A garden brand wants a robotic lawn mower for owners of small house gardens who don't want to give up an afternoon a week to mowing. The machine stays outdoors all season, mows inside a boundary wire and drives itself back to the brand's charging station. Owners choose the cutting height, enter mowing times, carry the mower with one hand and hose it down. Children and pets will meet it, so it must notice a bump or a lift, and anyone must be able to stop it at once.

It will sell for about €500 with its station, which leaves €150 ex works for the mower. The brand's look is dark grey with red, seen from above and from the side. A contract maker whose trade is plastics moulding builds it. That maker has no paint line, and assembles by hand with screwdrivers and small presses.

| Target | Limit |
|---|---|
| Volume | 20,000 a year |
| Cutting width | 180 mm |
| Cutting height | from 25 mm or lower to 50 mm or higher, four settings or more, no tools |
| Lawn | up to 500 m² |
| Slope | up to 20° |
| Size | at most 640 x 430 x 260 mm |
| Mass | at most 9 kg |
| Supply | 28 V lithium-ion, 85 W |
| Station | two sprung contacts, 40 mm apart, press upward 98 mm above the ground, 25 to 30 mm behind the mower's front edge; 29.4 V, 2 A |
| Water and dust | IP56 |
| Safety | blades at rest within 2 s of a stop or lift; EN 50636-2-107 |
| Cost | €150 ex works, without station |

---

**What slope and lawn ask of the drive**

1. *Wheel torque.* At the 9 kg limit a 20° slope pulls back with 9 x 9.81 x sin 20° = 30 N. I allow 0.2 of the normal load for rolling in grass, another 17 N. Over two wheels of 102.5 mm radius that is 47 x 0.1025 / 2 = 2.4 N m each. A 42 mm planetary gearmotor gives 3.4 N m rated and 5.9 peak, so one wheel can briefly push alone (4.8 N m).

2. *Battery.* Two 15.7 W wheel motors and a 50 W cutter add up to 81 W at rated output. They seldom reach it together, so I count on 85 W with losses and electronics. A 2 Ah pack of seven cells, 25.2 V nominal, holds 50 Wh, or 36 minutes at that. At 0.33 m/s and 180 mm that sweeps about 128 m² a charge. With an hour and a half's charging between runs, ten hours sweep about 600 m², overlaps included. A larger pack would only add cost and mass.

**Three points on uneven ground**

3. *Two driven wheels and one caster.* The wheels steer by their difference in speed. A steered axle needs another motor and can't turn on the spot. Two casters need a second swivel, and one would hang free in a hollow and look like a lift. Cost decides for one.

4. *Wheel size.* The wheels are 205 mm over two rows of 24 spikes. With the 14.5 mm left above the tyre, a 250 mm wheel would break the 260 mm height limit.

5. *Motors end to end.* Each is 116 mm long, and 28 mm stays between them. The tyres' outer faces lie 372 mm apart, well inside 430, so no belt or bevel stage is needed.

6. *Weight forward.* The pack stands 50 mm ahead of the axle. I estimate the centre of mass at 81 mm ahead of the axle and 120 mm up. On a 20° climb it shifts back by 120 x tan 20° = 44 mm, so the nose stays down.

**Keeping side loads out of the gearbox**

7. Across the slope, one wheel may take all 30 N sideways at its rim: 3.1 N m. Two 6803 bearings, 11 mm apart in a screwed-on cover, take it as 280 N each; the weight on the wheel adds less than 100 N. A separate stainless shaft clears the motor's shaft by about 0.25 mm all round, and a cross pin passes on torque only.

**Keeping blades out of reach, yet adjustable**

8. *Disc.* Three small blades pivot on a disc between axle and caster. At 3,000 rpm each pulls outward with about 17 N (2.4 g at 73 mm), and it folds back when it hits a root.

9. *Central cutter.* The guards' outermost fins hang to 35 mm above the ground, about 80 mm outside the blade tips. Moving the disc 60 mm sideways would cut nearer the edge, but leave only 20 mm there. I keep it central, which leaves 100 mm uncut at each side.

10. *Height by hand.* A motor for this would spend money on a weekly task. The cutter motor slides on two 8 mm rods. A knob turns a Tr10 x 10 screw through 80:16 gears, so 288° covers 40 mm in five settings. A 2 mm lead would hold itself but need four turns of the knob, and then no dial could show the height. Lifting 35 N takes 35 x 0.010 / (2π) x 5 = 0.28 N m before friction. The steep screw can run back, so a ball detent finds each height and pegs under the shut lid lock the knob.

11. *Play.* The bushes have 0.2 mm over 24 mm. The farthest blade tip, 144 mm from the rods, may sink 1.2 mm, which grass doesn't show.

**A dry room with moving things in its walls**

12. *Tub and cover.* One moulded tub in PP-GF30 carries drives, cutter, caster and battery. Cast aluminium would cost more and damp the boundary wire's field at the pickups inside. An endless foam ring, squeezed by a third under 14 screws, closes the joint.

13. *Openings.* A rubber bellows follows the cutter. Lip seals close the wheel shafts and an O-ring the knob's stem. The caster stands in a blind socket, and the battery has its own bay below. A membrane lets the housing breathe.

**Feeling a bump, a lift and a hand**

14. *Floating shell.* Four rubber posts let it shift 5.1 to 5.5 mm, by direction, and rise 4 mm. Magnets at nose and tail report this to Hall sensors through the closed cover; switches would need sealed plungers. The caster also drops 8 mm when the nose is lifted. A lift by the recess under the tail moves neither until the nose rises, so the controller must also stop on tilt. That angle has to exceed the 20° of a slope, and by then the wheels are over 110 mm up, so a sensor for unloaded wheels must be added before release.

15. *Stop button.* Either end works its own magnet and channel. Each channel must disable the wheel drivers in hardware but leave the cutter's live to brake; that circuit isn't in the model yet. The brake is set to the cutter motor's rated 0.16 N m. Disc and blades have about 0.0004 kg m², so from 3,000 rpm (314 rad/s) they need 0.0004 x 314 / 0.16 = 0.8 s. Half that torque would take 1.6 to 2.0 s with sensing, which leaves little margin.

16. *Nose.* The tub's nose runs out under the shell's front, because the station's contacts need a rigid seat there. Nearly flush with the shell's edge, it would let a wall met head-on move the shell by only about 1 mm. It therefore stands about 7 mm behind that edge, more than the shell's travel; a wall met 20° askew still moves the shell by about 3.5 mm. Low obstacles are missed: the shell's front ends about 140 mm up, so they meet nose or front guard first. The wheel motors' current reports them, but only once the mower is already pushing, perhaps against a child's foot. Before release, the shell's front must reach down ahead of nose and front guard, with a gap for the station's contacts, so that its own travel reports such obstacles. Three things have to be worked out: the gap, from the shape of the station's arm; how far a push so low tilts the shell on its posts; and about 3 mm more room before the nose, because the front edge has to stay within 30 mm of the contacts.

**Colour without paint**

17. Shell, lid and cover are ASA, coloured through and fit for sunlight. The red band round the opening is a separate moulding, and the red wheel body shows between black tyre and black cap.

**Making, at 20,000 a year**

- Housings, guards, wheels, gears and caster: injection moulded. Walls are mostly 2.5 to 3 mm and drafted; slides form the tub's drive pads.
- Tyres, posts, bellows and keypad: compression moulded.
- Wheel hubs and disc adapter: die-cast aluminium, then broached.
- Wheel shafts: turned and milled. Washers, blades, contacts: stamped. Blade screws, caster stem, hinge pin: cold headed, then rolled. Springs: coiled. Flat seals: die cut.
- Bearing seats: moulded under size, then bored.
- Bought: motors, pack, bearings, shaft seals, lead screw, display, main switch, connectors, magnets and standard fasteners.

**Cables**

Motor leads have Micro-Fit plugs; signals have JST XH plugs. The front board's 3.3 V lead has nine poles and the key board's 5 V lead eight, so the two can't be exchanged. The cutter's lead hangs in a loop for its travel.

**Assembly and service**

1. Press rods into the tub; fit charging contacts and both wheel drives.
2. Lower in the cutter unit and clamp its bellows.
3. Screw in the caster from below, then the boards.
4. Build up the cover, set knob and cutter to middle height, and close.
5. Fit battery, hatch, guards, disc and blades.
6. Fit wheels, posts and plugs; snap on the shell.

Blades, battery, wheels and caster come off without lifting the cover.

**Check**

| Target | Verdict |
|---|---|
| 20,000 a year | not shown: cavities, cycle times and assembly hours to be worked out |
| Width 180 mm | met: blade corners sweep 2 x √(89.5² + 9²) = 180 mm |
| Height | met: 20 to 60 mm, five settings |
| 500 m² | to be tested over a season's growth |
| 20° | torque met, 2.4 of 3.4 N m; grip on wet grass to be tested |
| Size | met: about 573 x 381 x 234 of 640 x 430 x 260 mm |
| Mass | met: about 8 of 9 kg, to be weighed |
| One-hand carrying | 92 x 30 mm recess under the tail, to be tried |
| Mowing times | five keys and a display; software not in the model yet |
| 28 V, 85 W | 28 V met as the pack's rating (25.2 V nominal, 29.4 V full); 85 W missed with all motors at rated current, (2 x 0.9 + 2.4) A x 24 V = 101 W, so the controller must cap their sum; the draw in thick grass is to be tested |
| Station | met: contacts at y ±20 mm, about 98 mm up and 29 mm behind the front edge; 29.4 V suits seven cells, 2 A to be confirmed by the pack's maker |
| IP56 | to be tested, above all the joint of tub and cover, and the cutter's shaft, which has only a labyrinth and needs a lip seal if that leaks |
| 2 s, EN 50636-2-107 | 2 s to be tested; I reckon 0.8 s of braking, to which sensing and the brake's fading near standstill add; sensing of low obstacles and of a lift by the tail missed; at 20 mm the blades hang 15 mm below the fins, so reach is to be tested with the standard's foot probe, and the fins lengthened if it touches |
| €150 | not costed; served by the single caster, hand-set height, plastic tub and unpainted parts |

The brand has still to be asked about the uncut edge. The model still lacks the shell's lower front and the sensor for unloaded wheels. Display and rain sensor share a plug type on one board, as do main switch and tail board, and the three motors, so the end-of-line test must catch a swap. The posts' stiffness, the contact studs' press fit and tool room at one rain electrode's nut are still to be proved.

design.py (build123d, millimetres) builds the pieces and their assembly, and ends with product, the parts list, where each made piece names the folder of its shop programs. Its other words: bodies: what moves as one, the first standing still; joins: how the copies of a body hold; joints: a tree, each at 0 in the pose drawn; after: joints that move first; holds_by: the pair that keeps a setting, or hand, or load; lifted: off the floor for this move; stops: copies that meet at the end of a range; couples: gears, screws, belts and cables; followers: pushed along until they touch; rolls: how it runs on the floor; springs: their two ends; cables: drawn only; order: each copy with the way it comes from, and how far; show: about six seconds of the product at work; along: threaded on before the wire is fixed; limbs: a latch, tab or flap that bends as part of its piece; yearly: how many are made in a year; spec: the ratings, loads, sizes and flows of such a product; turn: leaves its place by turning; drives: what moves each axis; unit: two parts of one bought reducer or screw. Part 1 of 4:

FILE: design.py
"""Three-wheeled robotic lawn mower, 28 V, 180 mm cut. The nose points to -x; the origin lies on the floor under the rear axle."""

import math
from functools import cache
from itertools import accumulate

from build123d import *


# Axes
AXLE_Z = 102.5
WHEEL_Y = 186  # outer face of a tyre
CUTTER_X = -170
CUT_LOW, CUT_HIGH, CUT_HEIGHT = 20, 60, 40  # the blades' height over the floor, and where it is set
BALL_X, BALL_R = -334, 36
TRAIL, CASTER_DROP = 10, 8
STEM_X = BALL_X - TRAIL
FLOAT = 5.5  # the shell's give in a bump

# Mouldings
WALL, THIN = 3, 2.5
DRAFT = 1.5
PILOT_4, CLEAR_4, BOSS_4 = 3.2, 4.4, 8.5  # for ST3.9 screws
PILOT_3, CLEAR_3, BOSS_3 = 2.4, 3.3, 6.5  # for ST2.9 screws

# Shell and trim: each rail is four runs (nose, fender, corner, tail) of points on one side
FOOT_Z, LEDGE_Z, WAIST_Z = 55, 134, 154
CREASE = (
    [(-410, 0, 168), (-403, 48, 169), (-379, 100, 171), (-333, 143, 173), (-264, 171, 177), (-181, 184, 180)],
    [(-181, 184, 180), (-140, 186, 201), (-80, 188, 219), (-10, 188, 226), (50, 186, 221), (95, 181, 204), (122, 174, 184)],
    [(122, 174, 184), (138, 157, 182), (145, 125, 181)],
    [(145, 125, 181), (147, 62, 181), (148, 0, 181)],
)
FOOT = (
    [(-413, 0), (-406, 49), (-381.5, 102), (-335, 145.5), (-265, 174), (-181, 187.5)],
    [(-181, 187.5), (-140, 190.5), (-80, 192), (-10, 193), (50, 193), (95, 192.5), (126, 190)],
    [(126, 190), (151, 167), (160, 128)],
    [(160, 128), (162, 63), (163, 0)],
)
TRIM_EDGE = (
    [(-375, 0, 198), (-368, 42, 199), (-343, 84, 201), (-284, 116, 204), (-200, 136, 208), (-119, 151, 212)],
    [(-119, 151, 212), (-69, 154, 223), (-9, 152, 228), (43, 145, 223), (85, 128, 210)],
    [(85, 128, 210), (95, 106, 211), (103, 83, 212)],
    [(103, 83, 212), (92, 43, 215), (88, 0, 216)],
)
MOUTH = (
    [(-330, 0, 209), (-322, 34, 210), (-291, 67, 212), (-224, 92, 217), (-140, 102, 221), (-60, 96, 222)],
    [(-60, 96, 222), (-30, 86, 223), (-6, 73, 223), (9, 57, 223)],
    [(9, 57, 223), (29, 53, 223), (46, 38, 222)],
    [(46, 38, 222), (55, 20, 222), (58, 0, 222)],
)
CREASE_BLEND = 3
FUNNEL_LEAN, FUNNEL_Z, FUNNEL_RISE = 5, 205, 0.022  # the wall round the opening, and the plane on which it ends
HEM = [(-420, 142), (-380, 140.5), (-333, 136.5), (-262, 129.5), (-181, 119.5), (-135, 113.5)]
ARCH_R, SKIRT_Z, ARCH_LIP = 117, 66, 22
WELL_WALL = [(-100, 133), (52, 133), 191]  # inboard of each wheel: its ends and its lower edge
SHELL_GATE = (-10, 144, 228.05)  # the pad under the trim on which the sprue stands
TRIM_T, TRIM_GAP = 3, 0.25
TRIM_CROWN = [(1, 1), (1, 4), (4, 1), (1, 1), (1, 4), (4, 1)]  # how far the trim arches at the start and end of each run
TRIM_SCREWS = [(-345, 30), (-250, 105), (-130, 124), (-20, 118), (72, 70)]

# Chassis: outlines are (x, y, corner radius) on one side, from nose to tail
FLOOR_Z, RIM_Z, TONGUE_Z = 63, 134, 141
SIDE_Y, BACK_X = 120, 112
TUB_PLAN = [(-394, 36, 20), (-362, 70, 12), (-316, 71, 100), (-258, 86, 150), (-190, SIDE_Y, 110), (BACK_X, SIDE_Y, 25)]
NOSE_PLAN, NOSE_Z = [(-406, 0, 150), (-394, 73, 16), (-347, 68, 0)], 98  # behind the shell's front edge by more than its float
LIP_TOP_R, LIP_FOOT_R, WELL_ROUND = 1.3, 2.5, 4
WELL_PLAN = [(-430, 90, 0), (-368, 90, 0), (-368, 46.5, 8), (-292, 46.5, 30)]  # the caster's room between the cheeks
DECK_UNDER, DISC_ROOM_R = 78, 98
GUARD_X, GUARD_R, GUARD_KNEE_R, GUARD_RIM_Z, GUARD_END_X = -148, 177, 130, 65, -120
TOOTH_Z, TOOTH_ROOT_Z, TOOTH_FIRST, TOOTH_PITCH, TEETH = 35, 60, 21.2, 8.3, 10
TOOTH_R, TOOTH_L, TOOTH_T, LAST_TOOTH_Y = 174.5, (9.5, 16), 2, 172.3  # the circle of their front edges; length at tip and root
GUARD_SCREWS = [(-235, 76), (-190, 97), (-138, 104)]
HOOP_PLAN = [(-401, 0, 120), (-391, 64, 28), (-321, 64, 2)]
HOOP_W, HOOP_TOP, HOOP_LOW, HOOP_TIP = 10.5, 61, 51, 37
HOOP_LIP, HOOP_ROUND, HOOP_END_R = 57, 2.5, 9  # the inner wall ends high, so that the caster swings round under it
HOOP_TEETH = [(-398, 13.5, 5), (-394, 41, 14), (-377, 59, 60), (-350, 64, 90)]  # x, y, and the way that each faces
HOOP_SCREWS = [(-353, 57.4), (-331, 57.4)]
POSTS = [(-318, 91), (129, 76)]
BRACKET_Z, BRACKET_R = 113, 14
SEAL_T, SEAL_FIT, SEAL_GRIP = 3.7, 2.5, 0.7  # the foam seal of the cover: free, fitted, and how far it is wider than the tongue a side
GRIP, GRIP_TOP = (83, 0, 30, 92, 8), 93  # the recess under the tail by which the mower is carried
COVER_SCREWS = [(-384.5, 59.3), (-272, 92), (-212, 118), (-135, 129), (-55, 129), (60, 129), (121, 30)]
FLOOR_RIB_Z, TROUGH_X = 92, 28
HATCH_SCREW_Y = 40  # near the battery hatch's quarter points, so that it lies flat on its seal
CROSS_RIBS = [-255, -94, -TROUGH_X, TROUGH_X]
LONG_RIBS = [(-94, -TROUGH_X, HATCH_SCREW_Y), (-94, -TROUGH_X, 90), (TROUGH_X, GRIP[0], 20), (TROUGH_X, BACK_X, 90)]  # from x, to x, at y
CABLE_FORKS = [(-255, 62, 116), (-94, 102, 122)]  # x, y, z of the leads along each wall
NOSE_ROOF_Z, DECK_Z = 160, 192
SHOULDER_PLAN = [(-322, 56, 20), (-256, 77, 100), (-188, 111, 90), (103, 111, 20)]
DECK_PLAN = [(-274, 42, 14), (-240, 66, 60), (-178, 87, 70), (72, 87, 20)]

# Lid and stop button
LID_TOP = [(-291, 0, 216), (-277, 30, 217), (-226, 53, 220), (-150, 66, 223), (-80, 60, 225), (-37, 44, 225)]
LID_BELT = [(-303, 0, 205), (-287, 38, 205), (-230, 66, 207), (-150, 79, 210), (-80, 74, 211), (-32, 56, 211)]
LID_RIDGE = [(-238, 222), (-177, 227), (-116, 229.5), (-60, 230), (-29, 229)]
LID_FOOT_Z, LID_BACK_X, LID_BLEND = 197, -23, 8
BADGE = (-53, 0, 30, 72, 3)  # the recess for the badge: x, y, length, width, corner radius
HINGE_X, HINGE_Z, HINGE_D, HINGE_L, LID_OPEN = -295, 191.5, 4, 30, 90
CHEEK_Y, EAR_Y, EAR_T, EAR_R = 9, 12.7, 3.2, 5  # the hinge's cheeks on the cover and ears on the lid
HINGE_CORD, HINGE_GLAND = 1.5, 7.3  # an O-ring on the pin between each cheek and its ear
CATCH_X, CATCH_Z = -44, 199
STOP_PLAN = [(-12, 0, 60), (-22, 38, 11), (16, 42, 22), (27, 0, 50)]
STOP_TOP, STOP_TRAVEL = 234, 5
STOP_FOOT = DECK_Z + STOP_TRAVEL
STOP_MAGNET_Z, DECK_RIB = STOP_FOOT + 0.2, (21, 177)  # the rib under the deck bears a blow on the button: x and lower edge
STOP_GUIDE, STOP_EAR, STOP_MAGNET, STOP_SPRING, STOP_ROCK = (1, 12), (-4, 48), (1, 27), 20, 1.5

# Drive wheel, about its own axis: z = 0 is the outer face
WHEEL_W, TREAD_R, RIM_R = 44, 93, 89
RING_IN, RING_OUT = 80.5, 83.5
SPIKES, SPIKE_PHASE, SPIKE_BASE, SPIKE_ROWS = 24, 3.3, (7.4, 10), (-5.7, -38.5)
TYRE_STRETCH, TYRE_KEYS, TYRE_HOOKS, HOOK_H, RIM_END = 1.9, 12, 6, 2, -42
WEB_Z, HUB_FACE = -22, -14
DISH_R, DISH_Z, CAP_WALL, SPOKES = 68, -17, 2.2, 3
SPOKE = [(16.5, 10.6, 0), (53.5, 15.5, 6), (57, 44, 0), (80, 44, 0)]  # the outer edge of a forked spoke, along and across its window, and the corner's radius
WINDOW = [(24, 0, 0), (57.5, 8.5, 7), (61, 36, 0), (80, 36, 0)]
CAP_BOSS_R, CAP_LEDGE, CAP_LEDGE_H = 21.5, 2.5, 2  # the three-sided shield in the middle, and the ledge that frames each sunk panel
SHAFT_FLAT_D, SHAFT_AF, HUB_AF, HUB_D = 16.4, 14, 14.06, 22  # the hexagon that drives the wheel, and the metal hub
HUB_LOBES, HUB_LOBE_R, HUB_LOBE_Z, HUB_BOSS_R = 12, 15.5, (-22.5, -17), 18
SHAFT_THREAD, RELIEF_D, RELIEF_W = 10, 7.8, 3  # M10 x 1.5 for the wheel nut
WEB_RING_D, WEB_RIB_H, WEB_RIB_ANGLES = 44, 11, (38, 82)  # stiffeners behind the web
BEAD_Z = -3  # the cap's snap

# Wheel drive, in the wheel's frame
PAD_Y, PAD_SQUARE, PAD_SIZE = 130, 44, 56
MOTOR_FACE = PAD_Y - WHEEL_Y
MOTOR_D, MOTOR_L, MOTOR_PCD, MOTOR_PILOT, MOTOR_SHAFT, MOTOR_SHAFT_L = 42, 116, 35, 25, 10, 20  # the face of a 42 mm planetary gear motor, 4 x M4
GASKET_T, GASKET_FIT, GASKET_D, PLATE_T = 1.5, 1.2, 49, 2
PLATE_FACE, FLANGE_T, SKIRT_T = MOTOR_FACE + PLATE_T, 4, 1.8
JOURNAL_D, BEARING_OD, BEARING_W, BEARINGS_Z, SPACER_D = 17, 26, 5, (-48, -37), 20  # two bearings 6803
SEAL_D, SEAL_OD, SEAL_W = 20, 30, 5  # shaft seal 20 x 30 x 5
SHAFT_BACK, SHAFT_END, SOCKET_D, SOCKET_END = -53.5, -1.5, 10.5, -34
CROSS_PIN_Z, CROSS_PIN_D, CROSS_PIN_L, SLOT_W, SLOT_END = -51.6, 4, 16, 4.1, -49.3
CIRCLIP_D, CIRCLIP_GROOVE = 16.2, 1.1  # for a DIN 471 ring
SHOULDER_Z, NUT_SEAT = WEB_Z - WALL, HUB_FACE - 0.5
BEARING_PRESS, COVER_RING, FACE_CORD = 0.04, 48, 1.5  # the O-ring in the drive cover: bore and cord
BEARING_SEAT = BEARING_OD - BEARING_PRESS

# Cutter, z from the blades' underside
SWATH, BLADE_L, BLADE_W, BLADE_T, BLADE_EYE, BLADE_HOLE, BLADE_BEVEL = 180, 35, 18, 0.6, 8, 8.3, 22
SHOULDER_D, SHOULDER_L, BLADE_SCREW_L, BLADE_SCREW_NECK, BLADE_SCREW_HEAD = 8, 1, 12, 4.7, (12.5, 3.3)
PIVOT_R = round(math.sqrt(SWATH ** 2 - BLADE_W ** 2) / 2 - BLADE_L + BLADE_EYE, 1)  # the corners of the blades sweep the swath
BLADES, DISC_R, DISC_HUB, DISC_TOP = 3, 71, 8, 12
INSERT_HOLE, INSERT_L, INSERT_FLANGE, INSERT_BOSS = 8, 12.7, 11, 14.5  # for a flanged M6 heat-set insert, 8.7 over its knurl
ADAPTER_AF, ADAPTER_TOP, ROTOR_D, SPINDLE_D, SPINDLE_FLAT = 12, 25, 10, 8, 3
CARRIER_D, CARRIER_LOW, CARRIER_FLOOR, CARRIER_TOP, LUG_T = 62, 19, 27, 104, 4
CUTTER_MOTOR_D, CUTTER_MOTOR_L, CUTTER_PCD, CUTTER_PILOT, CUTTER_RING = 48, 55, 36, 22, 43
TOWER_R, TOWER_TOP, RING_SCREW_R = 43, 107, 52
BELLOWS_R, BELLOWS_FOLDS, CREST, CUFF_T, CUFF_FIT, CUFF_L = (33.5, 41), 4, 0.6, 2, 1.6, 6  # both cuffs are squeezed by 20 %
ROD_AT, ROD_D, ROD_L, ROD_FOOT, BUSH_D, BUSH_L = (-224, 25), 8, 100, 84, 8.2, 24
ROD_SOCKET_Z = 168  # the cover finds the rods 16 mm before it is home, and the gears meet at 6.5

# Height adjuster: 288 degrees of the knob give four turns of a Tr10 x 10 screw
MODULE, GEAR_TEETH, PINION_TEETH, LEAD, HEIGHTS = 1, 80, 16, 10, 5
KNOB_X = -180
SCREW_X = KNOB_X - MODULE * (GEAR_TEETH + PINION_TEETH) / 2
GEAR_Z, GEAR_W, SCREW_FOOT, NUT_D, NUT_HOLES = 176, 6, 104, 14, 11
KNOB_Z, KNOB_TOP, KNOB_R, KNOB_SEAT, STEM_D, STEM_AF = 193, 208, 29, 196, 16, 9
DETENT_R, DETENT_HOLE, PLUNGER_SEAT, PINION_BORE, PINION_FLAT, KNOB_LOBES = 19, 3.2, 183.2, 6, 2, 10
END_STOP_R, END_LUG, TOOTH_LEAD = 31, 10, 1
GLAND_LEAD, GLAND_ANGLE, GLAND_ROUND = 1.1, 20, 0.3  # the lead-ins for the stem's O-ring, to ISO 3601-2
LOCK_R, LOCK_HOLE, LOCK_PEG, LOCK_DEPTH = 17.5, 7.5, 6, 4  # pegs under the shut lid stand in the knob
KNOB_RANGE = (CUT_HIGH - CUT_LOW) / LEAD * 360 * PINION_TEETH / GEAR_TEETH

# Caster
HOOD_AT, HOOD_RIM, CHEEK_IN, CHEEK_R = (-3, 10), 20, 31.7, 15.5  # the hood's centre and rim, from the ball's middle; a cheek's inner face and radius
BALL_SIDE, BALL_WEB, BALL_TONGUE = CHEEK_IN - 0.8, 2.2, (1.1, 1.5)
FORK_TOP, SPRING_SEAT, CASTER_STEM, AXLE_SEAT, AXLE_RECESS, AXLE_BOSS = 98, 91, 8, 33.2, 12, (16, 38.5)
AXLE_BUSH, AXLE_BUSH_D, AXLE_BORE = 2 * CHEEK_IN, 10, 6.2  # for the M6 x 70 axle
STEM_LOW, STEM_TOP, MOUNT_Z, MOUNT_TOP, MOUNT_D, DOME_Z, DOME_D = 77, 134, 102, 123, 26, 138, 14.8  # the tub's blind socket: its roof, and its bore there
SWIVEL_D, SWIVEL_OD, SLEEVE_FLANGE, SLEEVE_BORE = 12, 21, 14.8, 8.2  # two bearings 6801
SWIVELS_Z, SWIVEL_SEAT = (FORK_TOP + 1.5, MOUNT_TOP - BEARING_W), SWIVEL_OD - 2 * BEARING_PRESS
MOUNT_SCREW = (STEM_X - 3, 39)
MOUNT_PLAN = [(STEM_X - 17, 0, 20), (MOUNT_SCREW[0] - 5.5, 44.5, 4), (MOUNT_SCREW[0] + 5.5, 44.5, 4), (STEM_X + 17, 0, 20)]
CLIP_D, CLIP_GROOVE = 7, 0.95  # for a DIN 6799 clip
CASTER_WIRE, CASTER_SPRING_D, STOP_WIRE, STOP_SPRING_D = 0.5, 9.5, 0.8, 10.4
CLIP_Z = MOUNT_TOP + CASTER_DROP

# Shell posts and the magnets that the shell carries
POST_TOP, POST_HOLE, POST_THROAT, POST_CORE, STUD_BALL, STUD_SEAT, SHELL_RISE, STUD_D = 170, 12, 5.8, 8.4, 160, 175, 4, 8
POST_CATCH = STUD_BALL + SHELL_RISE + math.sqrt(STUD_D ** 2 - POST_THROAT ** 2) / 2
BUMP_X, BUMP_Z, TAIL_X, TAIL_Z, BUMP_BOSS, FENCE_LAP = -362, 165, 70, 197, 14, 7

# Battery, boards and contacts
PACK, PACK_X, PACK_TOP = (22, 132, 68), -50, 136  # ahead of the axle, so that it loads the caster
HATCH_PLAN, HATCH_SCREWS, HATCH_GAP, PACK_LEAD_Y = (42, 156, 8), [(PACK_X - 23, HATCH_SCREW_Y), (PACK_X + 23, HATCH_SCREW_Y)], 2, 48
HATCH_RIM_H, HATCH_RIBS = 5, (11, HATCH_SCREW_Y - 9, HATCH_SCREW_Y + 9)  # the rib round the hatch, and where ribs cross it
PACK_LOOP_X, PACK_LOOP_Y, PACK_LOOP_Z = -110, 88, 172.5  # the spare length of the battery's lead
HATCH_SEAL, HATCH_SEAL_W, HATCH_SEAL_T = (PACK[0] + 14, PACK[1] + 14, 8), 5, 3
PAD_PLAN, PAD_T, BOARD_T = (20, 128, 3), 10, 1.6
MAIN_BOARD, MAIN_Z, MAIN_HOLES = (28, 120, 170), 130, [(-27, 78), (80, 78)]  # middle x, length, width
FRONT_BOARD, FRONT_Z, FRONT_HOLES = (-346, 54, 92), 142, [(-366, 36), (-326, 36)]
KEY_BOARD, KEY_Z, KEY_HOLES = (-35, 98, 100), 182, [(-79.5, 22), (-52.5, 22), (8, 41)]
TAIL_BOARD, TAIL_HOLES = (64, 22, 56), [(62, 22)]
KEY_X, KEY_PITCH, KEYS, KEYPAD_SQUEEZE = -66, 14, 5, 0.8
KEY_TIP = KEY_Z + BOARD_T + 2.5 + 0.3  # 0.3 over a tact switch of 2.5
SWITCH_AT, SWITCH_D, SWITCH_DEPTH, SWITCH_TRAVEL = (-145, 55), 19, 37, 2.5  # a 19 mm panel push button, M19 x 1
LCD_X, LCD_Z, LCD_HOLES, LCD_VIEW, PANE = -105, 181.4, (15.5, 37.5), (17, 65), (27, 75, 1)
CONTACT_AT, CONTACT_SIZE, CONTACT_HOLE, CONTACT_GLAND = (-382, 20), (14, 26, 1), 4.2, 6.3  # an electrode's gland holds an O-ring 4 x 1
CONTACT_STUD, STUD_GLAND = 4, (7.8, 1.15)  # an M4 clinch stud, and the seat of its O-ring 4 x 1.5
RAIN_AT, RAIN_SIZE, RAIN_Z = (39, 18), (14, 30, 0.8), 201
VENT_X = -246
DRAINS, DRAIN_D = [(-397, 14, NOSE_Z), (-304, 81, BRACKET_Z), (119, 62, BRACKET_Z)], 4
MAIN_PLUGS = {"left motor": (-20, -38, 8), "cutter": (-20, 0, 8), "right motor": (-20, 38, 8), "battery": (78, 56, 6), "charger": (78, 22, 4)}  # x, y, poles
MAIN_SIGNALS = {"front board": (-4, -77, 9), "key board": (28, -77, 8), "main switch": (24, 78, 4), "tail board": (56, -77, 4)}
PLUG_H, SIGNAL_H = 18, 10
FRONT_SIGNALS = {"main board": (-324, 0, 9)}
KEY_SIGNALS = {"main board": (-30, -12, 8), "display": (-36, 20, 4), "rain": (-16, 14, 4)}
TAIL_SIGNALS = {"main board": (58, 0, 4)}


def sides(points):
    """Each point, and its mirror image across the middle plane."""
    return [(p[0], s * p[1], *p[2:]) for p in points for s in (-1, 1)]


def whole(half):
    """A closed outline, anticlockwise, from the points of one side."""
    return [(p[0], -p[1], *p[2:]) for p in half] + [p for p in half[::-1] if p[1]]


def polar(r, degrees, x=0, y=0):
    return x + r * math.cos(math.radians(degrees)), y + r * math.sin(math.radians(degrees))


def lean(height, degrees=DRAFT):
    """What a drafted wall moves over its height."""
    return height * math.tan(math.radians(degrees))


def moved_in(points, inset):
    """The corners of an anticlockwise polygon, each with its two directions, after its sides have moved inward."""
    flat = [Vector(p[0], p[1]) for p in points]
    for before, here, after in zip(flat[-1:] + flat, flat, flat[1:] + flat[:1]):
        a, b = (here - before).normalized(), (after - here).normalized()
        yield here + Vector(-a.Y - b.Y, a.X + b.X) * (inset / (1 + a.dot(b))), a, b


def outline(points, z=0, inset=0):
    """A level sketch: an anticlockwise polygon of (x, y) or (x, y, corner radius), moved inward by inset."""
    corners = []
    for p, (at, a, b) in zip(points, moved_in(points, inset)):
        at, turn = at + Vector(0, 0, z), math.atan2(a.cross(b).Z, a.dot(b))
        r = max(p[2] - math.copysign(1, turn) * inset, 0.5) if len(p) > 2 and p[2] else 0
        reach = r * math.tan(abs(turn) / 2)
        corners.append((at - a * reach, at + (b - a).normalized() * (r / math.cos(turn / 2) - r), at + b * reach) if r else (at,))
    edges = []
    for corner, following in zip(corners, corners[1:] + corners[:1]):
        edges += [Edge.make_three_point_arc(*corner)] if len(corner) == 3 else []
        edges.append(Edge.make_line(corner[-1], following[0]))
    return Face(Wire(edges))


def oblong(x, y, length, width, r=0):
    return [(x + i * length / 2, y + j * width / 2, r) for i, j in ((-1, -1), (1, -1), (1, 1), (-1, 1))]


def hexagon(af, r=0):
    return [(*polar(af / math.sqrt(3), 60 * k), r) for k in range(6)]


def stacked(points, *levels):
    """A solid through one outline at several (z, inset)."""
    return Solid.make_loft([outline(points, z, inset).outer_wire() for z, inset in levels], ruled=True)


def tapered(points, root, tip, draft=1, inset=0):
    """A drafted block that has its outline at the tip, and widens toward the root."""
    return stacked(points, (root, inset - lean(abs(tip - root), draft)), (tip, inset))


def peg(x, y, root, tip, d, draft=0.75):
    """A drafted boss or core pin: d across at the tip."""
    plane, length = Plane((x, y, root), z_dir=(0, 0, tip - root)), abs(tip - root)
    return Solid.make_cone(d / 2 + lean(length, draft), d / 2, length, plane) if draft else Solid.make_cylinder(d / 2, length, plane)


def pin(x, y, z0, z1, d):
    return peg(x, y, z0, z1, d, 0)


def cored(x, y, mouth, end, d):
    """A hole with the least draft, d across at half its depth."""
    return peg(x, y, mouth, end, d - lean(abs(end - mouth), 0.5), 0.5)


def lead_in(x, y, mouth, way, d, c=0.5):
    """The chamfer at the mouth of a hole that runs up (way 1) or down (-1)."""
    return Solid.make_cone(d / 2 + c + 0.1, d / 2 - 0.2, c + 0.3, Plane((x, y, mouth - way * 0.1), z_dir=(0, 0, way)))


def rib(a, b, root, tip, t=1.6):
    """A drafted rib from a to b, t thick at its tip."""
    n = Vector(a[1] - b[1], b[0] - a[0]).normalized() * (t / 2)
    return tapered([(a[0] - n.X, a[1] - n.Y), (b[0] - n.X, b[1] - n.Y), (b[0] + n.X, b[1] + n.Y), (a[0] + n.X, a[1] + n.Y)], root, tip, 0.6)


def profile(points, y=0):
    """An upright sketch through (x or radius, z)."""
    return Face(Wire.make_polygon([(x, y, z) for x, z in points]))


def turned(points, x=0, y=0):
    """A body of revolution about an upright axis."""
    return Solid.revolve(profile(points), 360, Axis.Z).moved(Location((x, y, 0)))


def curve(points):
    """A smooth line through points."""
    run = [0, *accumulate(math.dist(a[:2], b[:2]) for a, b in zip(points, points[1:]))]
    return Edge.make_spline([Vector(p) for p in points], parameters=[s / run[-1] for s in run], scale=False)


def rail(runs, inset=0, drop=0, level=None):
    """A closed line round the mower, kinked where its runs meet; level gives z from x."""
    half = [runs[0][0], *(p for run in runs for p in run[1:])]
    ring = whole(half)
    ring = [(v.X, v.Y, level(v.X) if level else p[2] - drop) for p, (v, _, _) in zip(ring, moved_in(ring, inset))]
    a, b, c, _ = accumulate(len(run) - 1 for run in runs)
    knots = [-a, a, b, c, len(ring) - c, len(ring) - b, len(ring) - a]
    return Wire([curve([ring[k] for k in range(i, j + 1)]) for i, j in zip(knots, knots[1:])])


def between(lower, upper, share, lift=0):
    """The runs that lie a share of the way from one rail to another."""
    return [[tuple(Vector(p) + (Vector(q) - Vector(p)) * share + Vector(0, 0, lift)) for p, q in zip(a, b)] for a, b in zip(lower, upper)]


def blend_rails(before, corner, after, reach):
    """The three rails of a blend that rounds over the middle one of three."""
    rows, steps = ([], [], []), [k / 16 for k in range(17)]
    for runs in zip(before.edges(), corner.edges(), after.edges()):
        sections = []
        for a, b, c in ([run.position_at(t) for run in runs] for t in steps):
            down, up = (a - b).normalized() * reach, (c - b).normalized() * reach
            sections.append((b + down, b + (down + up) / 4, b + up))
        for row, points in zip(rows, zip(*sections)):
            row.append(Edge.make_spline(list(points), parameters=steps))
    return [Wire(row) for row in rows]


def bands(rails):
    """The ruled faces from each rail to the next."""
    return [face for a, b in zip(rails, rails[1:]) for face in Shell.make_loft([a, b], ruled=True).faces()]


def closed(faces):
    return Solid(Shell(faces)).fix()


def height_of(shape, x, y):
    """Where a plumb line first meets a shape, from below."""
    return min(point.Z for point, _ in shape.find_intersection_points(Axis((x, y, 0), (0, 0, 1))))


def magnet_seat(x, y, mouth, end, d=6, t=3):
    """A pocket for a glued disc magnet, and the core that hollows its boss behind it."""
    way = math.copysign(1, end - mouth)
    return pin(x, y, mouth - way, mouth + way * t, d + 0.1).fuse(peg(x, y, mouth + way * (t - 0.5), end, d - 1 - 2 * lean(abs(end - mouth), 0.5), 0.5))


def ring_groove(bore, z, way):
    """The groove for an O-ring in a face at z: it is squeezed by 23 %, and fills 73 %."""
    r, floor = bore / 2 - 0.3, z + way * (FACE_CORD - 0.35)
    return turned([(r, z), (r + 1.4 * FACE_CORD, z), (r + 1.4 * FACE_CORD, floor), (r, floor)])


def gland_lead(solid):
    """An upright shaft or bored boss, with the lead-in for a radial O-ring at its top; both edges of the lead-in are rounded."""
    end = solid.faces().sort_by(Axis.Z)[-1]
    solid = solid.chamfer(lean(GLAND_LEAD, GLAND_ANGLE), GLAND_LEAD, end.edges().sort_by(SortBy.RADIUS)[:1], end)
    slope = solid.faces().filter_by(GeomType.CONE).sort_by(Axis.Z)[-1]
    return solid.fillet(GLAND_ROUND, slope.edges().filter_by(GeomType.CIRCLE))


def wheel_place(side):
    """The frame of a wheel and its drive: z outward from its outer face, x down."""
    return Location(Plane((0, side * WHEEL_Y, AXLE_Z), x_dir=(0, 0, -1), z_dir=(0, side, 0)))


def around(r, count, start=0):
    return [polar(r, start + 360 * k / count) for k in range(count)]


PAD_HOLES = around(PAD_SQUARE / math.sqrt(2), 4, 45)
MOTOR_HOLES = around(MOTOR_PCD / 2, 4)
CUTTER_HOLES = around(CUTTER_PCD / 2, 3)
RING_HOLES = around(RING_SCREW_R, 4, 45)
LOCK_HOLES = around(LOCK_R, HEIGHTS)
SHELL_MAGNETS = [(BUMP_X, BUMP_Z), (TAIL_X, TAIL_Z)]
KEY_PLACES = [(KEY_X, KEY_PITCH * (k - (KEYS - 1) / 2)) for k in range(KEYS)]
LCD_SCREWS = sides([(LCD_X + s * LCD_HOLES[0], LCD_HOLES[1]) for s in (-1, 1)])


# Floating shell


def side_rails():
    """Foot, ledge and waist of the side wall: straight up to the crease, but for the step round the tail."""
    foot = [[(x, y, FOOT_Z) for x, y in run] for run in FOOT]
    ledge, waist = [], []
    for k, (low, high) in enumerate(zip(foot, CREASE)):
        for rails, z, nose_share, tail_share in ((ledge, LEDGE_Z, 0.84, 0.2), (waist, WAIST_Z, 0.92, 0.94)):
            run = []
            for i, (p, q) in enumerate(zip(low, high)):
                tail = (z - FOOT_Z) / (q[2] - FOOT_Z)
                share = nose_share if k == 0 else nose_share + (tail - nose_share) * i / (len(low) - 1) if k == 1 else tail
                out = tail_share if k == 3 or k == 2 and i else share
                run.append((p[0] + (q[0] - p[0]) * out, p[1] + (q[1] - p[1]) * out, p[2] + (q[2] - p[2]) * share))
            rails.append(run)
    return foot, ledge, waist


def shell_rails(depth, lift=0):
    """The shell's lines from foot to opening, depth under its outer face."""
    foot, ledge, waist = side_rails()
    return [
        rail(foot, depth), rail(ledge, depth, depth / 4), rail(waist, depth, depth / 4), rail(CREASE, depth, depth * 0.7), rail(TRIM_EDGE, depth / 3, depth),
        rail(MOUTH, -depth, depth), rail(MOUTH, FUNNEL_LEAN - depth, level=lambda x: FUNNEL_Z + FUNNEL_RISE * x + lift),
    ]


@cache
def shell_core(lift=0.3):
    """All that lies under the middle of the shell's wall."""
    rails = shell_rails(WALL / 2, lift)
    return closed([Face(rails[0]), *bands(rails), Face(rails[-1])])


def under_hem(lift=0, reach=260):
    """All that lies under the shell's lower edge and in its wheel arches."""
    hem = [(x, 0, z + lift) for x, z in HEM]
    r, (x, _, z), low = ARCH_R + lift, hem[-1], FOOT_Z - 30
    knee, back = polar(r, 167, 0, AXLE_Z), (r, 0, AXLE_Z)
    knee, ends = (knee[0], 0, knee[1]), [back, (r + 1.3, 0, SKIRT_Z + lift), (reach, 0, SKIRT_Z + lift), (reach, 0, low), (-2 * reach, 0, low), (-2 * reach, 0, hem[0][2]), hem[0]]
    edges = [curve(hem), Edge.make_bezier((x, 0, z), (-117.5 - lift, 0, z - 2.3), knee), Edge.make_three_point_arc(knee, (0, 0, AXLE_Z + r), back), *(Edge.make_line(a, b) for a, b in zip(ends, ends[1:]))]
    side = Solid.extrude(Face(Wire(edges)).moved(Location((0, 160, 0))), (0, reach - 160, 0))
    middle = [hem[-1], (-100, 0, z), (-100, 0, SKIRT_Z + lift), *ends[2:]]
    centre = Face(Wire([curve(hem), *(Edge.make_line(a, b) for a, b in zip(middle, middle[1:]))]))
    return side.fuse(side.mirror(Plane.XZ), Solid.extrude(centre.moved(Location((0, -160, 0))), (0, 320, 0)))


@cache
def shell_skin():
    """The bare wall, rounded over along the crease."""
    outer, inner = shell_rails(0), shell_rails(WALL)
    blend = blend_rails(*outer[2:5], CREASE_BLEND)
    return closed([*bands([*outer[:3], blend[0]]), *Shell.make_loft(blend).faces(), *bands([blend[2], *outer[4:], *inner[::-1], outer[0]])])


@cache
def trim_seats():
    """Each trim screw: x, y, and the level on which the trim's boss stands."""
    return [(x, y, round(height_of(shell_skin(), x, abs(y))) - 7) for x, y in sides(TRIM_SCREWS)]


def make_shell():
    """The floating body: its wall, with the bosses and ribs that hang under it, cut off along the hem and the wheel arches."""
    with BuildPart() as shell:
        add(shell_skin(), clean=False)
        lip = rib((ARCH_R + 2.6, 191 - ARCH_LIP), (ARCH_R + 2.6, 200), 200, FOOT_Z + 1, 1.2)  # closes the back of a wheel arch
        inside = [lip, lip.mirror(Plane.XZ)]
        # Wheel well walls, cups for the trim's screws, and bosses for the ball studs and the two magnets
        inside += [rib((WELL_WALL[0][0], s * WELL_WALL[0][1]), (WELL_WALL[1][0], s * WELL_WALL[1][1]), 235, WELL_WALL[2], 1.3) for s in (-1, 1)]
        inside += [peg(x, y, 235, seat - THIN, 11.5) for x, y, seat in trim_seats()]
        inside += [peg(x, y, 220, STUD_SEAT, 9.5) for x, y in sides(POSTS)]
        inside += [peg(x, 0, 230, z, BUMP_BOSS) for x, z in SHELL_MAGNETS]
        inside += [rib(polar(BUMP_BOSS / 2 - 1, a, BUMP_X), polar(24, a, BUMP_X), 220, BUMP_Z + 15, 1.3) for a in (0, 90, 180, 270)]
        add([solid for feature in inside for solid in (feature & shell_core()).solids()], clean=False)
        add(peg(*SHELL_GATE[:2], SHELL_GATE[2] - 2.5, SHELL_GATE[2], 7, 3), clean=False)
        add([peg(x, y, 240, seat, BOSS_3 + 0.6) for x, y, seat in trim_seats()], mode=Mode.SUBTRACT, clean=False)
        add([pin(x, y, seat - WALL, seat + 1, CLEAR_3) for x, y, seat in trim_seats()], mode=Mode.SUBTRACT, clean=False)
        add([cored(x, y, STUD_SEAT - 1, height_of(shell_skin(), x, y) - 0.3, 4.2) for x, y in sides(POSTS)], mode=Mode.SUBTRACT, clean=False)
        add([magnet_seat(x, 0, z, height_of(shell_skin(), x, 0) - 1.5, 10, 5) for x, z in SHELL_MAGNETS], mode=Mode.SUBTRACT, clean=False)
        add(under_hem(), mode=Mode.SUBTRACT, clean=False)
    return shell.part


def crowned(outer, inner):
    """The faces of a slightly arched band between two rails."""
    runs = []
    for a, b, (first, last) in zip(outer.edges(), inner.edges(), TRIM_CROWN):
        runs.append(Edge.make_spline([(a.position_at(k / 12) + b.position_at(k / 12)) / 2 + Vector(0, 0, first + (last - first) * (k / 12 if last > first else 1 - (1 - k / 12) ** 2) ** (2 if last > first else 1)) for k in range(13)]))
    return Shell.make_loft([outer, Wire(runs), inner]).faces()


def trim_rails():
    """The trim's section, from under its outer edge over the top to under its inner edge."""
    top = TRIM_GAP + TRIM_T
    return [rail(TRIM_EDGE, -0.6, -TRIM_GAP), rail(TRIM_EDGE, -0.56, 0.8 - top), rail(TRIM_EDGE, 0.7, -top), rail(MOUTH, -0.9, -top), rail(MOUTH, 0.1, 0.8 - top), rail(MOUTH, 0.3, -TRIM_GAP)]


@cache
def trim_skin():
    rails = trim_rails()
    return closed([*bands(rails[:3]), *crowned(rails[2], rails[3]), *bands(rails[3:]), *crowned(rails[0], rails[5])])


def make_top_trim():
    """The red band round the opening; its bosses stand in the shell's cups."""
    with BuildPart() as trim:
        add(trim_skin(), clean=False)
        for x, y, seat in trim_seats():
            root = height_of(trim_skin(), x, y)
            add(peg(x, y, root + 1.5, seat, BOSS_3 - 0.5), clean=False)
            add(cored(x, y, seat, root, PILOT_3), mode=Mode.SUBTRACT, clean=False)
    return trim.part


# Lid and stop button


def lid_rail(half, back, inset=0, drop=0, z=None):
    """The lid's outline at one level: round its nose, and across its back."""
    ring = whole([*half, (back[0], 0, back[1])])
    ring = [(v.X, v.Y, z or p[2] - drop) for p, (v, _, _) in zip(ring, moved_in(ring, inset))]
    n = len(half) - 1
    return Wire([curve([ring[k] for k in range(-n, n + 1)]), curve(ring[n:n + 3])])


@cache
def lid_roof():
    """The lid's crowned top, as the solid under it."""
    rows = [(-310, 213.5), *LID_RIDGE, (-10, 228)]
    return Solid.make_loft([Wire([Edge.make_three_point_arc((x, -90, z - 9), (x, 0, z), (x, 90, z - 9)), *Wire.make_polygon([(x, 90, z - 9), (x, 90, 170), (x, -90, 170), (x, -90, z - 9)], close=False).edges()]) for x, z in rows])


def lid_body(depth, foot=LID_FOOT_Z):
    """The lid as a solid, depth under its outer face."""
    back = (LID_BACK_X, LID_BELT[-1][2])
    peak = between([LID_BELT], [LID_TOP], 1.45)[0]
    rails = [lid_rail(LID_BELT, back, depth - 0.5, z=foot), lid_rail(LID_BELT, back, depth, depth / 2), lid_rail(peak, (LID_BACK_X - 6, 234), depth, depth / 2)]
    return (closed([Face(rails[0]), *bands(rails), Face.make_surface(rails[-1])]) & lid_roof().moved(Location((0, 0, -depth)))).solid()


def hinge_ear(y):
    """An ear that sweeps back into a rib under the lid."""
    levels = [(HINGE_Z - EAR_R, 2 * EAR_R, EAR_T - 0.1), (HINGE_Z + 7, 23, EAR_T + 0.12), (HINGE_Z + 38, 90, EAR_T + 0.7)]  # z, length, thickness
    return Solid.make_loft([outline(oblong(HINGE_X - EAR_R + (EAR_T - t + length) / 2, y, length, t), z).outer_wire() for z, length, t in levels], ruled=True)


def hinge_bore(d):
    return Solid.make_cylinder(d / 2, HINGE_L, Plane((HINGE_X, -HINGE_L / 2, HINGE_Z), z_dir=(0, 1, 0)))


def hinge_gland(side):
    """The seat of a friction ring in a cheek; the ear squeezes the ring by 22 %."""
    return Solid.make_cylinder(HINGE_GLAND / 2, 4, Plane((HINGE_X, side * (EAR_Y - EAR_T / 2 - 0.78 * HINGE_CORD), HINGE_Z), z_dir=(0, side, 0)))


def hinge_cheek(y):
    """A plate on the cover: the pin's eye, and in front of it the buttress on which the open lid's nose lies."""
    side = [(-26.5, -27), (21, -2), (21, 0), (3, EAR_R), (-3, EAR_R), (0.15 - EAR_R, 3), (-0.1 - EAR_R, -9.5), (-12, -9.5), (-12.2, EAR_R), (-25, EAR_R)]
    plate = Solid.extrude(profile([(HINGE_X + u, HINGE_Z + v) for u, v in side], y - 5), (0, 10, 0))
    plate &= rib((HINGE_X - 30, y), (HINGE_X + 30, y), HINGE_Z - 30, HINGE_Z + EAR_R + 1, EAR_T - 0.1)
    return plate - lid_body(0).rotate(Axis((HINGE_X, 0, HINGE_Z), (0, -1, 0)), LID_OPEN)


def make_hinge_pin():
    """Its rolled knurl bites in one cheek."""
    with BuildPart() as hinge:
        Cylinder(HINGE_D / 2, HINGE_L)
        chamfer(hinge.edges().filter_by(GeomType.CIRCLE), 0.4)
    return hinge.part


def make_lid():
    """Covers knob, display and keys; hinged at its nose, and held shut by a magnet. Its five pegs lock the knob at each height."""
    with BuildPart() as lid:
        add(lid_body(0), clean=False)
        roof = lid.faces().sort_by(SortBy.AREA).filter_by(lambda face: face.center().Z > LID_BELT[-1][2])[-1]
        fillet(roof.edges().sort_by(SortBy.LENGTH)[-1], LID_BLEND)
        add(tapered(oblong(*BADGE), 235, 224, 3) - lid_roof().moved(Location((0, 0, -0.5))), mode=Mode.SUBTRACT, clean=False)
        add(lid_body(THIN, LID_FOOT_Z - 1), mode=Mode.SUBTRACT, clean=False)
        inside = [hinge_ear(-EAR_Y), hinge_ear(EAR_Y), peg(CATCH_X, 0, 240, CATCH_Z, 9)]
        pegs, tip = [(KNOB_X + x, y) for x, y in LOCK_HOLES], KNOB_TOP - LOCK_DEPTH
        inside += [turned([(0, tip), (LOCK_PEG / 2 - 0.6, tip), (LOCK_PEG / 2, tip + 1.2), (LOCK_PEG / 2 + 0.3, 240), (0, 240)], x, y) for x, y in pegs]
        add([feature & lid_body(THIN / 2, HINGE_Z - 8) for feature in inside], clean=False)
        add(hinge_bore(HINGE_D + 0.35), mode=Mode.SUBTRACT, clean=False)
        add([peg(x, y, tip - 1, tip + 19, 3, 0.5) for x, y in pegs], mode=Mode.SUBTRACT, clean=False)
        add(magnet_seat(CATCH_X, 0, CATCH_Z, 226), mode=Mode.SUBTRACT, clean=False)
    return lid.part

def make_stop_button():
    """A bar on two sprung guides, 11 to 18 N; its ears keep it on. The guides are oblong, so that it rocks on the far ear when one end is hit.
    Each end has a magnet of its own over a Hall sensor: 5.7 mT at rest, 8 after 1.7 mm, 17 when pressed home."""
    plan = whole(STOP_PLAN)
    with BuildPart() as button:
        add(stacked(plan, (STOP_FOOT, 0), (STOP_TOP - 9, 1), (STOP_TOP, 3.8)))
        fillet(button.faces().sort_by(Axis.Z)[-1].edges(), 1.5)
        add(stacked(plan, (STOP_FOOT, THIN), (STOP_TOP - 9.5, 1 + THIN), (STOP_TOP - THIN, 3.2 + THIN)), mode=Mode.SUBTRACT)
        for x, y in sides([STOP_GUIDE]):
            add(tapered(oblong(x, y, 11, 11 + 2 * STOP_ROCK, 5.4), STOP_TOP - 1, DECK_Z + STOP_SPRING, 0.5))
            add(tapered(oblong(x, y, 7.2, 7.2 + 2 * STOP_ROCK, 3.5), DECK_Z + STOP_SPRING, STOP_TOP - THIN, 0.5), mode=Mode.SUBTRACT)
        for x, y in sides([STOP_EAR]):
            add(tapered(oblong(x, y - math.copysign(1.5, y), 13, 16, 2), STOP_FOOT, STOP_FOOT + THIN, 2) - stacked(plan, (STOP_FOOT - 1, 1.2), (STOP_FOOT + 4, 1.2)))
            add(pin(x, y, STOP_FOOT, STOP_FOOT + THIN, BOSS_3 + 0.7), mode=Mode.SUBTRACT)
        for x, y in sides([STOP_MAGNET]):
            add(peg(x, y, STOP_TOP - 1, STOP_MAGNET_Z, 8.6, 0.5))
            add(magnet_seat(x, y, STOP_MAGNET_Z, STOP_TOP - THIN), mode=Mode.SUBTRACT)
    return button.part


# Chassis


def guard_cone(depth=0):
    """The line of the side guards' top, on which the tub's underside lies too: radius and z, from the knee to the rim."""
    return [(GUARD_KNEE_R, DECK_UNDER - depth), (GUARD_R, GUARD_RIM_Z - depth)]


def tub_body(depth, top):
    """The tub as a solid, depth under its outer face."""
    body = stacked(whole(TUB_PLAN), (FLOOR_Z + depth, depth + 3 + lean(RIM_Z - FLOOR_Z)), (FLOOR_Z + 3 + depth * 0.6, depth + lean(RIM_Z - FLOOR_Z - 3 - depth * 0.6)), (top, depth - lean(top - RIM_Z)))
    knee, rim = guard_cone(-depth)
    tunnel = turned([(0, 50), (0, knee[1]), knee, rim, (GUARD_R + 20, 50)], GUARD_X) & tapered(oblong(GUARD_END_X - 150, 0, 300, 400), 40, DECK_UNDER + 5, 3, -depth)
    well = tapered(whole(WELL_PLAN), 50, NOSE_Z + depth, 2, -depth)
    well = well.fillet(WELL_ROUND + depth, [edge for edge in well.edges().group_by(Axis.Z)[-1] if edge.center().X > WELL_PLAN[1][0] - 1 and abs(edge.center().Y) < WELL_PLAN[1][1] - 1])
    rooms = [well, tunnel, peg(CUTTER_X, 0, 50, DECK_UNDER + depth, 2 * (DISC_ROOM_R + depth), 3), tapered(oblong(*GRIP), 50, GRIP_TOP + depth, 2, -depth)]
    rooms.append(tapered(whole(MOUNT_PLAN), NOSE_Z - WELL_ROUND - 2, MOUNT_Z + WALL + depth, 2, -0.5 - depth))
    return body.cut(*rooms)


def battery_bay(depth, low):
    return tapered(oblong(PACK_X, 0, PACK[0] + 1, PACK[1] + 1, 3), low, PACK_TOP + depth, 0.75, -depth)


def brackets(depth):
    """The four pockets for the shell posts, or with depth the room in them."""
    out = []
    for x, y in POSTS:
        reach, ends, turn = (27, (-33, 40), 0) if x < 0 else (22, (-26, 26), -90)
        plan = [(ends[0], -reach, 0), (ends[1], -reach, 0), (11, BRACKET_R, BRACKET_R - 2), (-9, BRACKET_R, BRACKET_R - 2)]
        pocket = tapered(plan, RIM_Z + depth, BRACKET_Z + (depth and WALL), DRAFT, depth).moved(Location((x, y, 0), turn))
        out += [pocket, pocket.mirror(Plane.XZ)]
    return out


def gusset(root, tip):
    """A wedge under a front bracket, from the tub's wall outward."""
    a, b = Vector(root), Vector(tip)
    n = Vector(a.Y - b.Y, b.X - a.X).normalized()
    rows = [(BRACKET_Z - 8, a + (b - a) * 0.15, 0.9), (BRACKET_Z + 0.5, b, 1.1)]
    return Solid.make_loft([outline([tuple(p) for p in (a - n * t, end - n * t, end + n * t, a + n * t)], z).outer_wire() for z, end, t in rows], ruled=True)


def stand(x, y, floor, top, d, pilot):
    """A tall screw boss on a floor, and the two cores that hollow it: the pilot hole from above, a taper from below."""
    return peg(x, y, floor + 1, top, d, 1), [cored(x, y, top + 1, top - 12, pilot), peg(x, y, floor - 1, top - 14, d - 3.6, 1)]


def motor_pad():
    """The seat of a wheel drive on the tub's side, in the wheel's frame. The motor washer lies hard on the four bosses; the ring stands back by the seal's fitted thickness."""
    wall, ring = SIDE_Y - 2.5 - WHEEL_Y, MOTOR_FACE - GASKET_FIT
    webs = [rib(polar(23, 45 + 90 * k), at, wall, ring, 2) for k, at in enumerate(PAD_HOLES)]
    return peg(0, 0, wall, ring, GASKET_D, 1).fuse(*(peg(x, y, wall, MOTOR_FACE, BOSS_4, 1) for x, y in PAD_HOLES), *webs)


def nose_lip():
    """The bumper round the nose, as a solid block with rounded edges; the upper round is a bead above the mould's parting."""
    lip, bead = stacked(whole(NOSE_PLAN), (NOSE_Z, 1.2), (RIM_Z, 0)), stacked(whole(NOSE_PLAN), (RIM_Z, 0), (RIM_Z + LIP_TOP_R, 0.1))
    lip, bead = (block.fillet(r, [edge for edge in block.edges().group_by(Axis.Z)[k] if edge.center().X < NOSE_PLAN[-1][0] - 5]) for block, k, r in ((lip, 0, LIP_FOOT_R), (bead, -1, LIP_TOP_R - 0.1)))
    return lip.fuse(bead - tapered(oblong(-316, 0, 100, 200), RIM_Z + 3, RIM_Z - 1, 30) - tapered(whole(TUB_PLAN), RIM_Z + 3, RIM_Z - 1, 2, -1))


def make_chassis_tub():
    """The sealed lower housing, which carries drives, cutter, caster, battery and boards."""
    plan = whole(TUB_PLAN)
    outer = tapered(plan, NOSE_Z, RIM_Z + 5, 0.5)  # pockets beside the wall open upward
    stands = [stand(x, y, FLOOR_Z, MAIN_Z, 8, PILOT_3) for x, y in sides(MAIN_HOLES)] + [stand(x, y, NOSE_Z, FRONT_Z, 7, PILOT_3) for x, y in sides(FRONT_HOLES)]
    stands += [stand(CUTTER_X + x, y, DECK_UNDER, TOWER_TOP + CUFF_FIT, BOSS_3, PILOT_3) for x, y in RING_HOLES]
    nose_stands = [stand(x, y, NOSE_Z, RIM_Z, 8, PILOT_4) for x, y in sides(COVER_SCREWS[:1])]
    with BuildPart() as tub:
        add(tub_body(0, RIM_Z))

        # Outside: the lip round the nose, the post brackets, the cover's screw bosses and the drive pads
        add(nose_lip() - tapered(whole(MOUNT_PLAN), NOSE_Z - 1, RIM_Z + 1, 0, -2.5))
        trough = stacked(whole(NOSE_PLAN), (NOSE_Z + WALL, 1.2 + THIN), (RIM_Z + 2, THIN)) & tapered(oblong(-417, 0, 100, 200), RIM_Z + 3, NOSE_Z)
        add(trough - outer, mode=Mode.SUBTRACT)
        add(brackets(0))
        add([room - outer for room in brackets(THIN)], mode=Mode.SUBTRACT)
        wedges = [gusset((-345, 68), (-333, 89)), gusset((-314, 69), (-315, 82)), gusset((-289, 74), (-301, 91))]
        add(wedges + [wedge.mirror(Plane.XZ) for wedge in wedges])
        for x, y in sides(COVER_SCREWS[1:]):
            wall = min(outline(plan, 0, 1.5).edges(), key=lambda e: e.distance_to((x, y, 0))).closest_points((x, y, 0))[0]
            add([peg(x, y, RIM_Z, RIM_Z - 14, BOSS_4), rib((x, y), (wall.X, wall.Y), RIM_Z, RIM_Z - 13, 2.2)])
        add([motor_pad().moved(wheel_place(side)) for side in (-1, 1)])

        # The room inside, and the tongue that presses into the cover's seal
        add(tub_body(WALL, RIM_Z), mode=Mode.SUBTRACT)
        add(stacked(plan, (RIM_Z, 0), (TONGUE_Z, 0.3)) - stacked(plan, (RIM_Z, WALL), (TONGUE_Z, WALL - 0.3)))

        # Cutter tower, and the feet of the guide rods and the lead screw
        floor, rods_top = DECK_UNDER + 1, CUT_LOW + CARRIER_TOP - BUSH_L
        add(peg(CUTTER_X, 0, floor, TOWER_TOP, 2 * (TOWER_R + WALL), 1))
        add([peg(x, y, floor, rods_top, ROD_D + 6) for x, y in sides([ROD_AT])])
        add([rib(polar(TOWER_R + 1, a, CUTTER_X), polar(66, a, CUTTER_X), floor, rods_top, 1.5) for a in range(45, 360, 90)])
        add(peg(SCREW_X, 0, floor, SCREW_FOOT, 11))
        add([rib(at, end, floor, rods_top - 3, 1.8) for at in sides([ROD_AT]) for end in ((SCREW_X, 0), (CUTTER_X, 0), (CROSS_RIBS[0], at[1]))])
        add([peg(CUTTER_X, 0, DECK_UNDER - 1, TOWER_TOP - CUFF_L, 2 * TOWER_R, 1), peg(CUTTER_X, 0, TOWER_TOP, TOWER_TOP - CUFF_L, 2 * TOWER_R, 0.5), lead_in(CUTTER_X, 0, TOWER_TOP, -1, 2 * TOWER_R)], mode=Mode.SUBTRACT)
        add([peg(SCREW_X, 0, SCREW_FOOT, DECK_UNDER + WALL, PINION_BORE, 0.5), lead_in(SCREW_X, 0, SCREW_FOOT, -1, PINION_BORE + 0.3, 0.4)], mode=Mode.SUBTRACT)
        add([core for x, y in sides([ROD_AT]) for core in (pin(x, y, ROD_FOOT, rods_top, ROD_D - 0.08), lead_in(x, y, rods_top, -1, ROD_D))], mode=Mode.SUBTRACT)

        # The caster's blind socket, motor saddles, floor ribs, cable forks and screw bosses
        add([peg(STEM_X, 0, MOUNT_Z + WALL + 1, z + THIN, d + 2 * THIN) for z, d in ((MOUNT_TOP + 1.5, MOUNT_D + 0.2), (DOME_Z, DOME_D))])
        add([peg(STEM_X, 0, MOUNT_Z, z, d, 0.5) for z, d in ((MOUNT_TOP + 1.5, MOUNT_D + 0.2), (DOME_Z, DOME_D))], mode=Mode.SUBTRACT)
        add([rib((-TROUGH_X, y), (TROUGH_X, y), FLOOR_Z + 1, AXLE_Z - MOTOR_D / 2 - 0.3, 1.8) for y in (-90, -HATCH_SCREW_Y, HATCH_SCREW_Y, 90)])
        ribs = [rib((x, -SIDE_Y), (x, SIDE_Y), FLOOR_Z, FLOOR_RIB_Z, 1.8) for x in CROSS_RIBS]
        ribs += [rib((x0, s * y), (x1, s * y), FLOOR_Z, FLOOR_RIB_Z - 2, 1.8) for x0, x1, y in LONG_RIBS for s in (-1, 1)]
        for x, y, z in sides(CABLE_FORKS):
            fork = rib((x, y - math.copysign(7, y)), (x, math.copysign(SIDE_Y, y)), FLOOR_RIB_Z - 0.5, z + 6, 1.2)
            ribs.append(fork - tapered(oblong(x, y, 8, 5.2), z + 7, z - 2.1))
        room = tub_body(WALL / 2, RIM_Z)
        add([solid for web in ribs for solid in (web & room).solids()])
        add([boss for boss, _ in stands + nose_stands])
        blind = [(x, y, DECK_UNDER, BOSS_4, PILOT_4) for x, y in sides(GUARD_SCREWS)] + [(x, y, FLOOR_Z, BOSS_4, PILOT_4) for x, y in sides(HATCH_SCREWS)]
        blind += [(x, y, FLOOR_Z, BOSS_3, PILOT_3) for x, y in sides(HOOP_SCREWS)] + [(x, y, MOUNT_Z + WALL, BOSS_4, PILOT_4) for x, y in sides([MOUNT_SCREW])]
        add([peg(x, y, z + 1, z + 13.5, d) for x, y, z, d, _ in blind] + [peg(x, y, NOSE_Z + 1, NOSE_Z + WALL + 1, 11, 2) for x, y in sides([CONTACT_AT])])

        # Battery bay, open from below
        add(battery_bay(WALL, FLOOR_Z + 1))
        add(battery_bay(0, FLOOR_Z - 1), mode=Mode.SUBTRACT)

        # Holes
        holes = [core for _, cores in stands + nose_stands for core in cores] + [cored(x, y, z - 1, z + 11, pilot) for x, y, z, _, pilot in blind]
        holes += [cored(x, y, RIM_Z + 1, RIM_Z - 11.5, PILOT_4) for x, y in sides(COVER_SCREWS[1:])]
        holes += [pin(x, y, BRACKET_Z - 1, BRACKET_Z + WALL + 1, POST_HOLE) for x, y in sides(POSTS)]
        holes += [pin(x, y, NOSE_Z - 1, z, d) for x, y in sides([CONTACT_AT]) for z, d in ((NOSE_Z + WALL + 2, CONTACT_HOLE), (NOSE_Z + 0.6 + STUD_GLAND[1], STUD_GLAND[0]))]
        holes += [pin(x, y, z - 1, z + WALL + 1, DRAIN_D) for x, y, z in sides(DRAINS)]
        holes.append(pin(PACK_X, PACK_LEAD_Y, PACK_TOP - 1, PACK_TOP + WALL + 1, 18))
        add(holes, mode=Mode.SUBTRACT)
        add([tapered(oblong(x, y, CONTACT_SIZE[0] + 0.3, CONTACT_SIZE[1] + 0.3, 2), NOSE_Z - 1, NOSE_Z + 0.6, 3) for x, y in sides([CONTACT_AT])], mode=Mode.SUBTRACT)
        cores = [peg(0, 0, MOTOR_FACE + 1, SIDE_Y - 6 - WHEEL_Y, MOTOR_D + 0.6, 1), *(cored(x, y, MOTOR_FACE + 1, MOTOR_FACE - 10.8, PILOT_4) for x, y in PAD_HOLES)]
        add([core.moved(wheel_place(side)) for core in cores for side in (-1, 1)], mode=Mode.SUBTRACT)
    return tub.part


def guard_end(ahead=0):
    """What the slanted rear end of a side guard leaves free for the wheel."""
    end = GUARD_END_X - GUARD_X - ahead
    return profile([(end - 1.3, DECK_UNDER + 1), (end + 5, GUARD_RIM_Z), (end + 28, TOOTH_Z - 1), (90, TOOTH_Z - 1), (90, DECK_UNDER + 1)])


def guard_tooth(x, y, longer=0):
    """A flat fin along the direction of travel, its front edge at x, y; it runs up into the cone."""
    rows = [(TOOTH_Z + k * (TOOTH_ROOT_Z - TOOTH_Z), TOOTH_L[0] + k * (TOOTH_L[1] - TOOTH_L[0]) + longer, TOOTH_T + 0.6 * k, x - 0.3 * k) for k in (0, 1.6)]
    return Solid.make_loft([outline(oblong(front + length / 2, y, length, t), z).outer_wire() for z, length, t, front in rows], ruled=True)


def make_left_guard():
    """A cone with a band round its rim, and a comb of fins under it."""
    knee, rim = guard_cone()
    low_knee, low_rim = guard_cone(WALL)
    band = [(GUARD_R - 0.1, TOOTH_ROOT_Z), (GUARD_R - WALL + 0.1, TOOTH_ROOT_Z), (GUARD_R - WALL, low_rim[1] + 0.8)]
    fronts = [polar(TOOTH_R, 180 + TOOTH_FIRST + TOOTH_PITCH * k) for k in range(TEETH)]
    teeth = [*(guard_tooth(x, y) for x, y in fronts[:-1]), guard_tooth(fronts[-1][0], -LAST_TOOTH_Y, 30)]
    middle_knee, middle_rim = guard_cone(WALL / 2)
    below = turned([(0, 0), (0, middle_knee[1]), middle_knee, middle_rim, (GUARD_R + 20, TOOTH_ROOT_Z), (GUARD_R + 20, 0)])
    with BuildPart() as guard:
        revolve(profile([(96, DECK_UNDER), knee, rim, *band, low_knee, (96.2, low_knee[1])]).rotate(Axis.Z, 180 + TOOTH_FIRST - 1), Axis.Z, 90)
        add([tooth & below for tooth in teeth])
        extrude(guard_end(), GUARD_R + 5, (0, -1, 0), mode=Mode.SUBTRACT)
        with Locations([(x - GUARD_X, -y, DECK_UNDER) for x, y in GUARD_SCREWS]):
            Hole(CLEAR_4 / 2, 8)
    return guard.part


def make_right_guard():
    with BuildPart() as guard:
        add(make_left_guard())
        mirror(about=Plane.XZ, mode=Mode.REPLACE)
    return guard.part


def hoop_plan(back=0):
    return whole([*HOOP_PLAN[:-1], (HOOP_PLAN[-1][0] + back, *HOOP_PLAN[-1][1:])])


def hoop_tooth():
    """One tooth, facing -x about its own upright axis: rounded at its tip, and flared into the hoop."""
    side = profile([(-3.5, HOOP_TIP), (3.5, HOOP_TIP), (6.7, HOOP_LOW - 0.4), (11, HOOP_LOW + 0.4), (11, HOOP_LOW + 1), (-11, HOOP_LOW + 1), (-11, HOOP_LOW + 0.4), (-6.7, HOOP_LOW - 0.4)], -9)
    tips, roots = side.vertices().group_by(Axis.Z)[:2]
    side = side.fillet_2d(1.5, tips)
    side = side.fillet_2d(3, [corner for corner in side.vertices() if abs(corner.Z - roots[0].Z) < 0.01])
    return Solid.extrude(side, (0, 18, 0)).rotate(Axis.Z, 90)
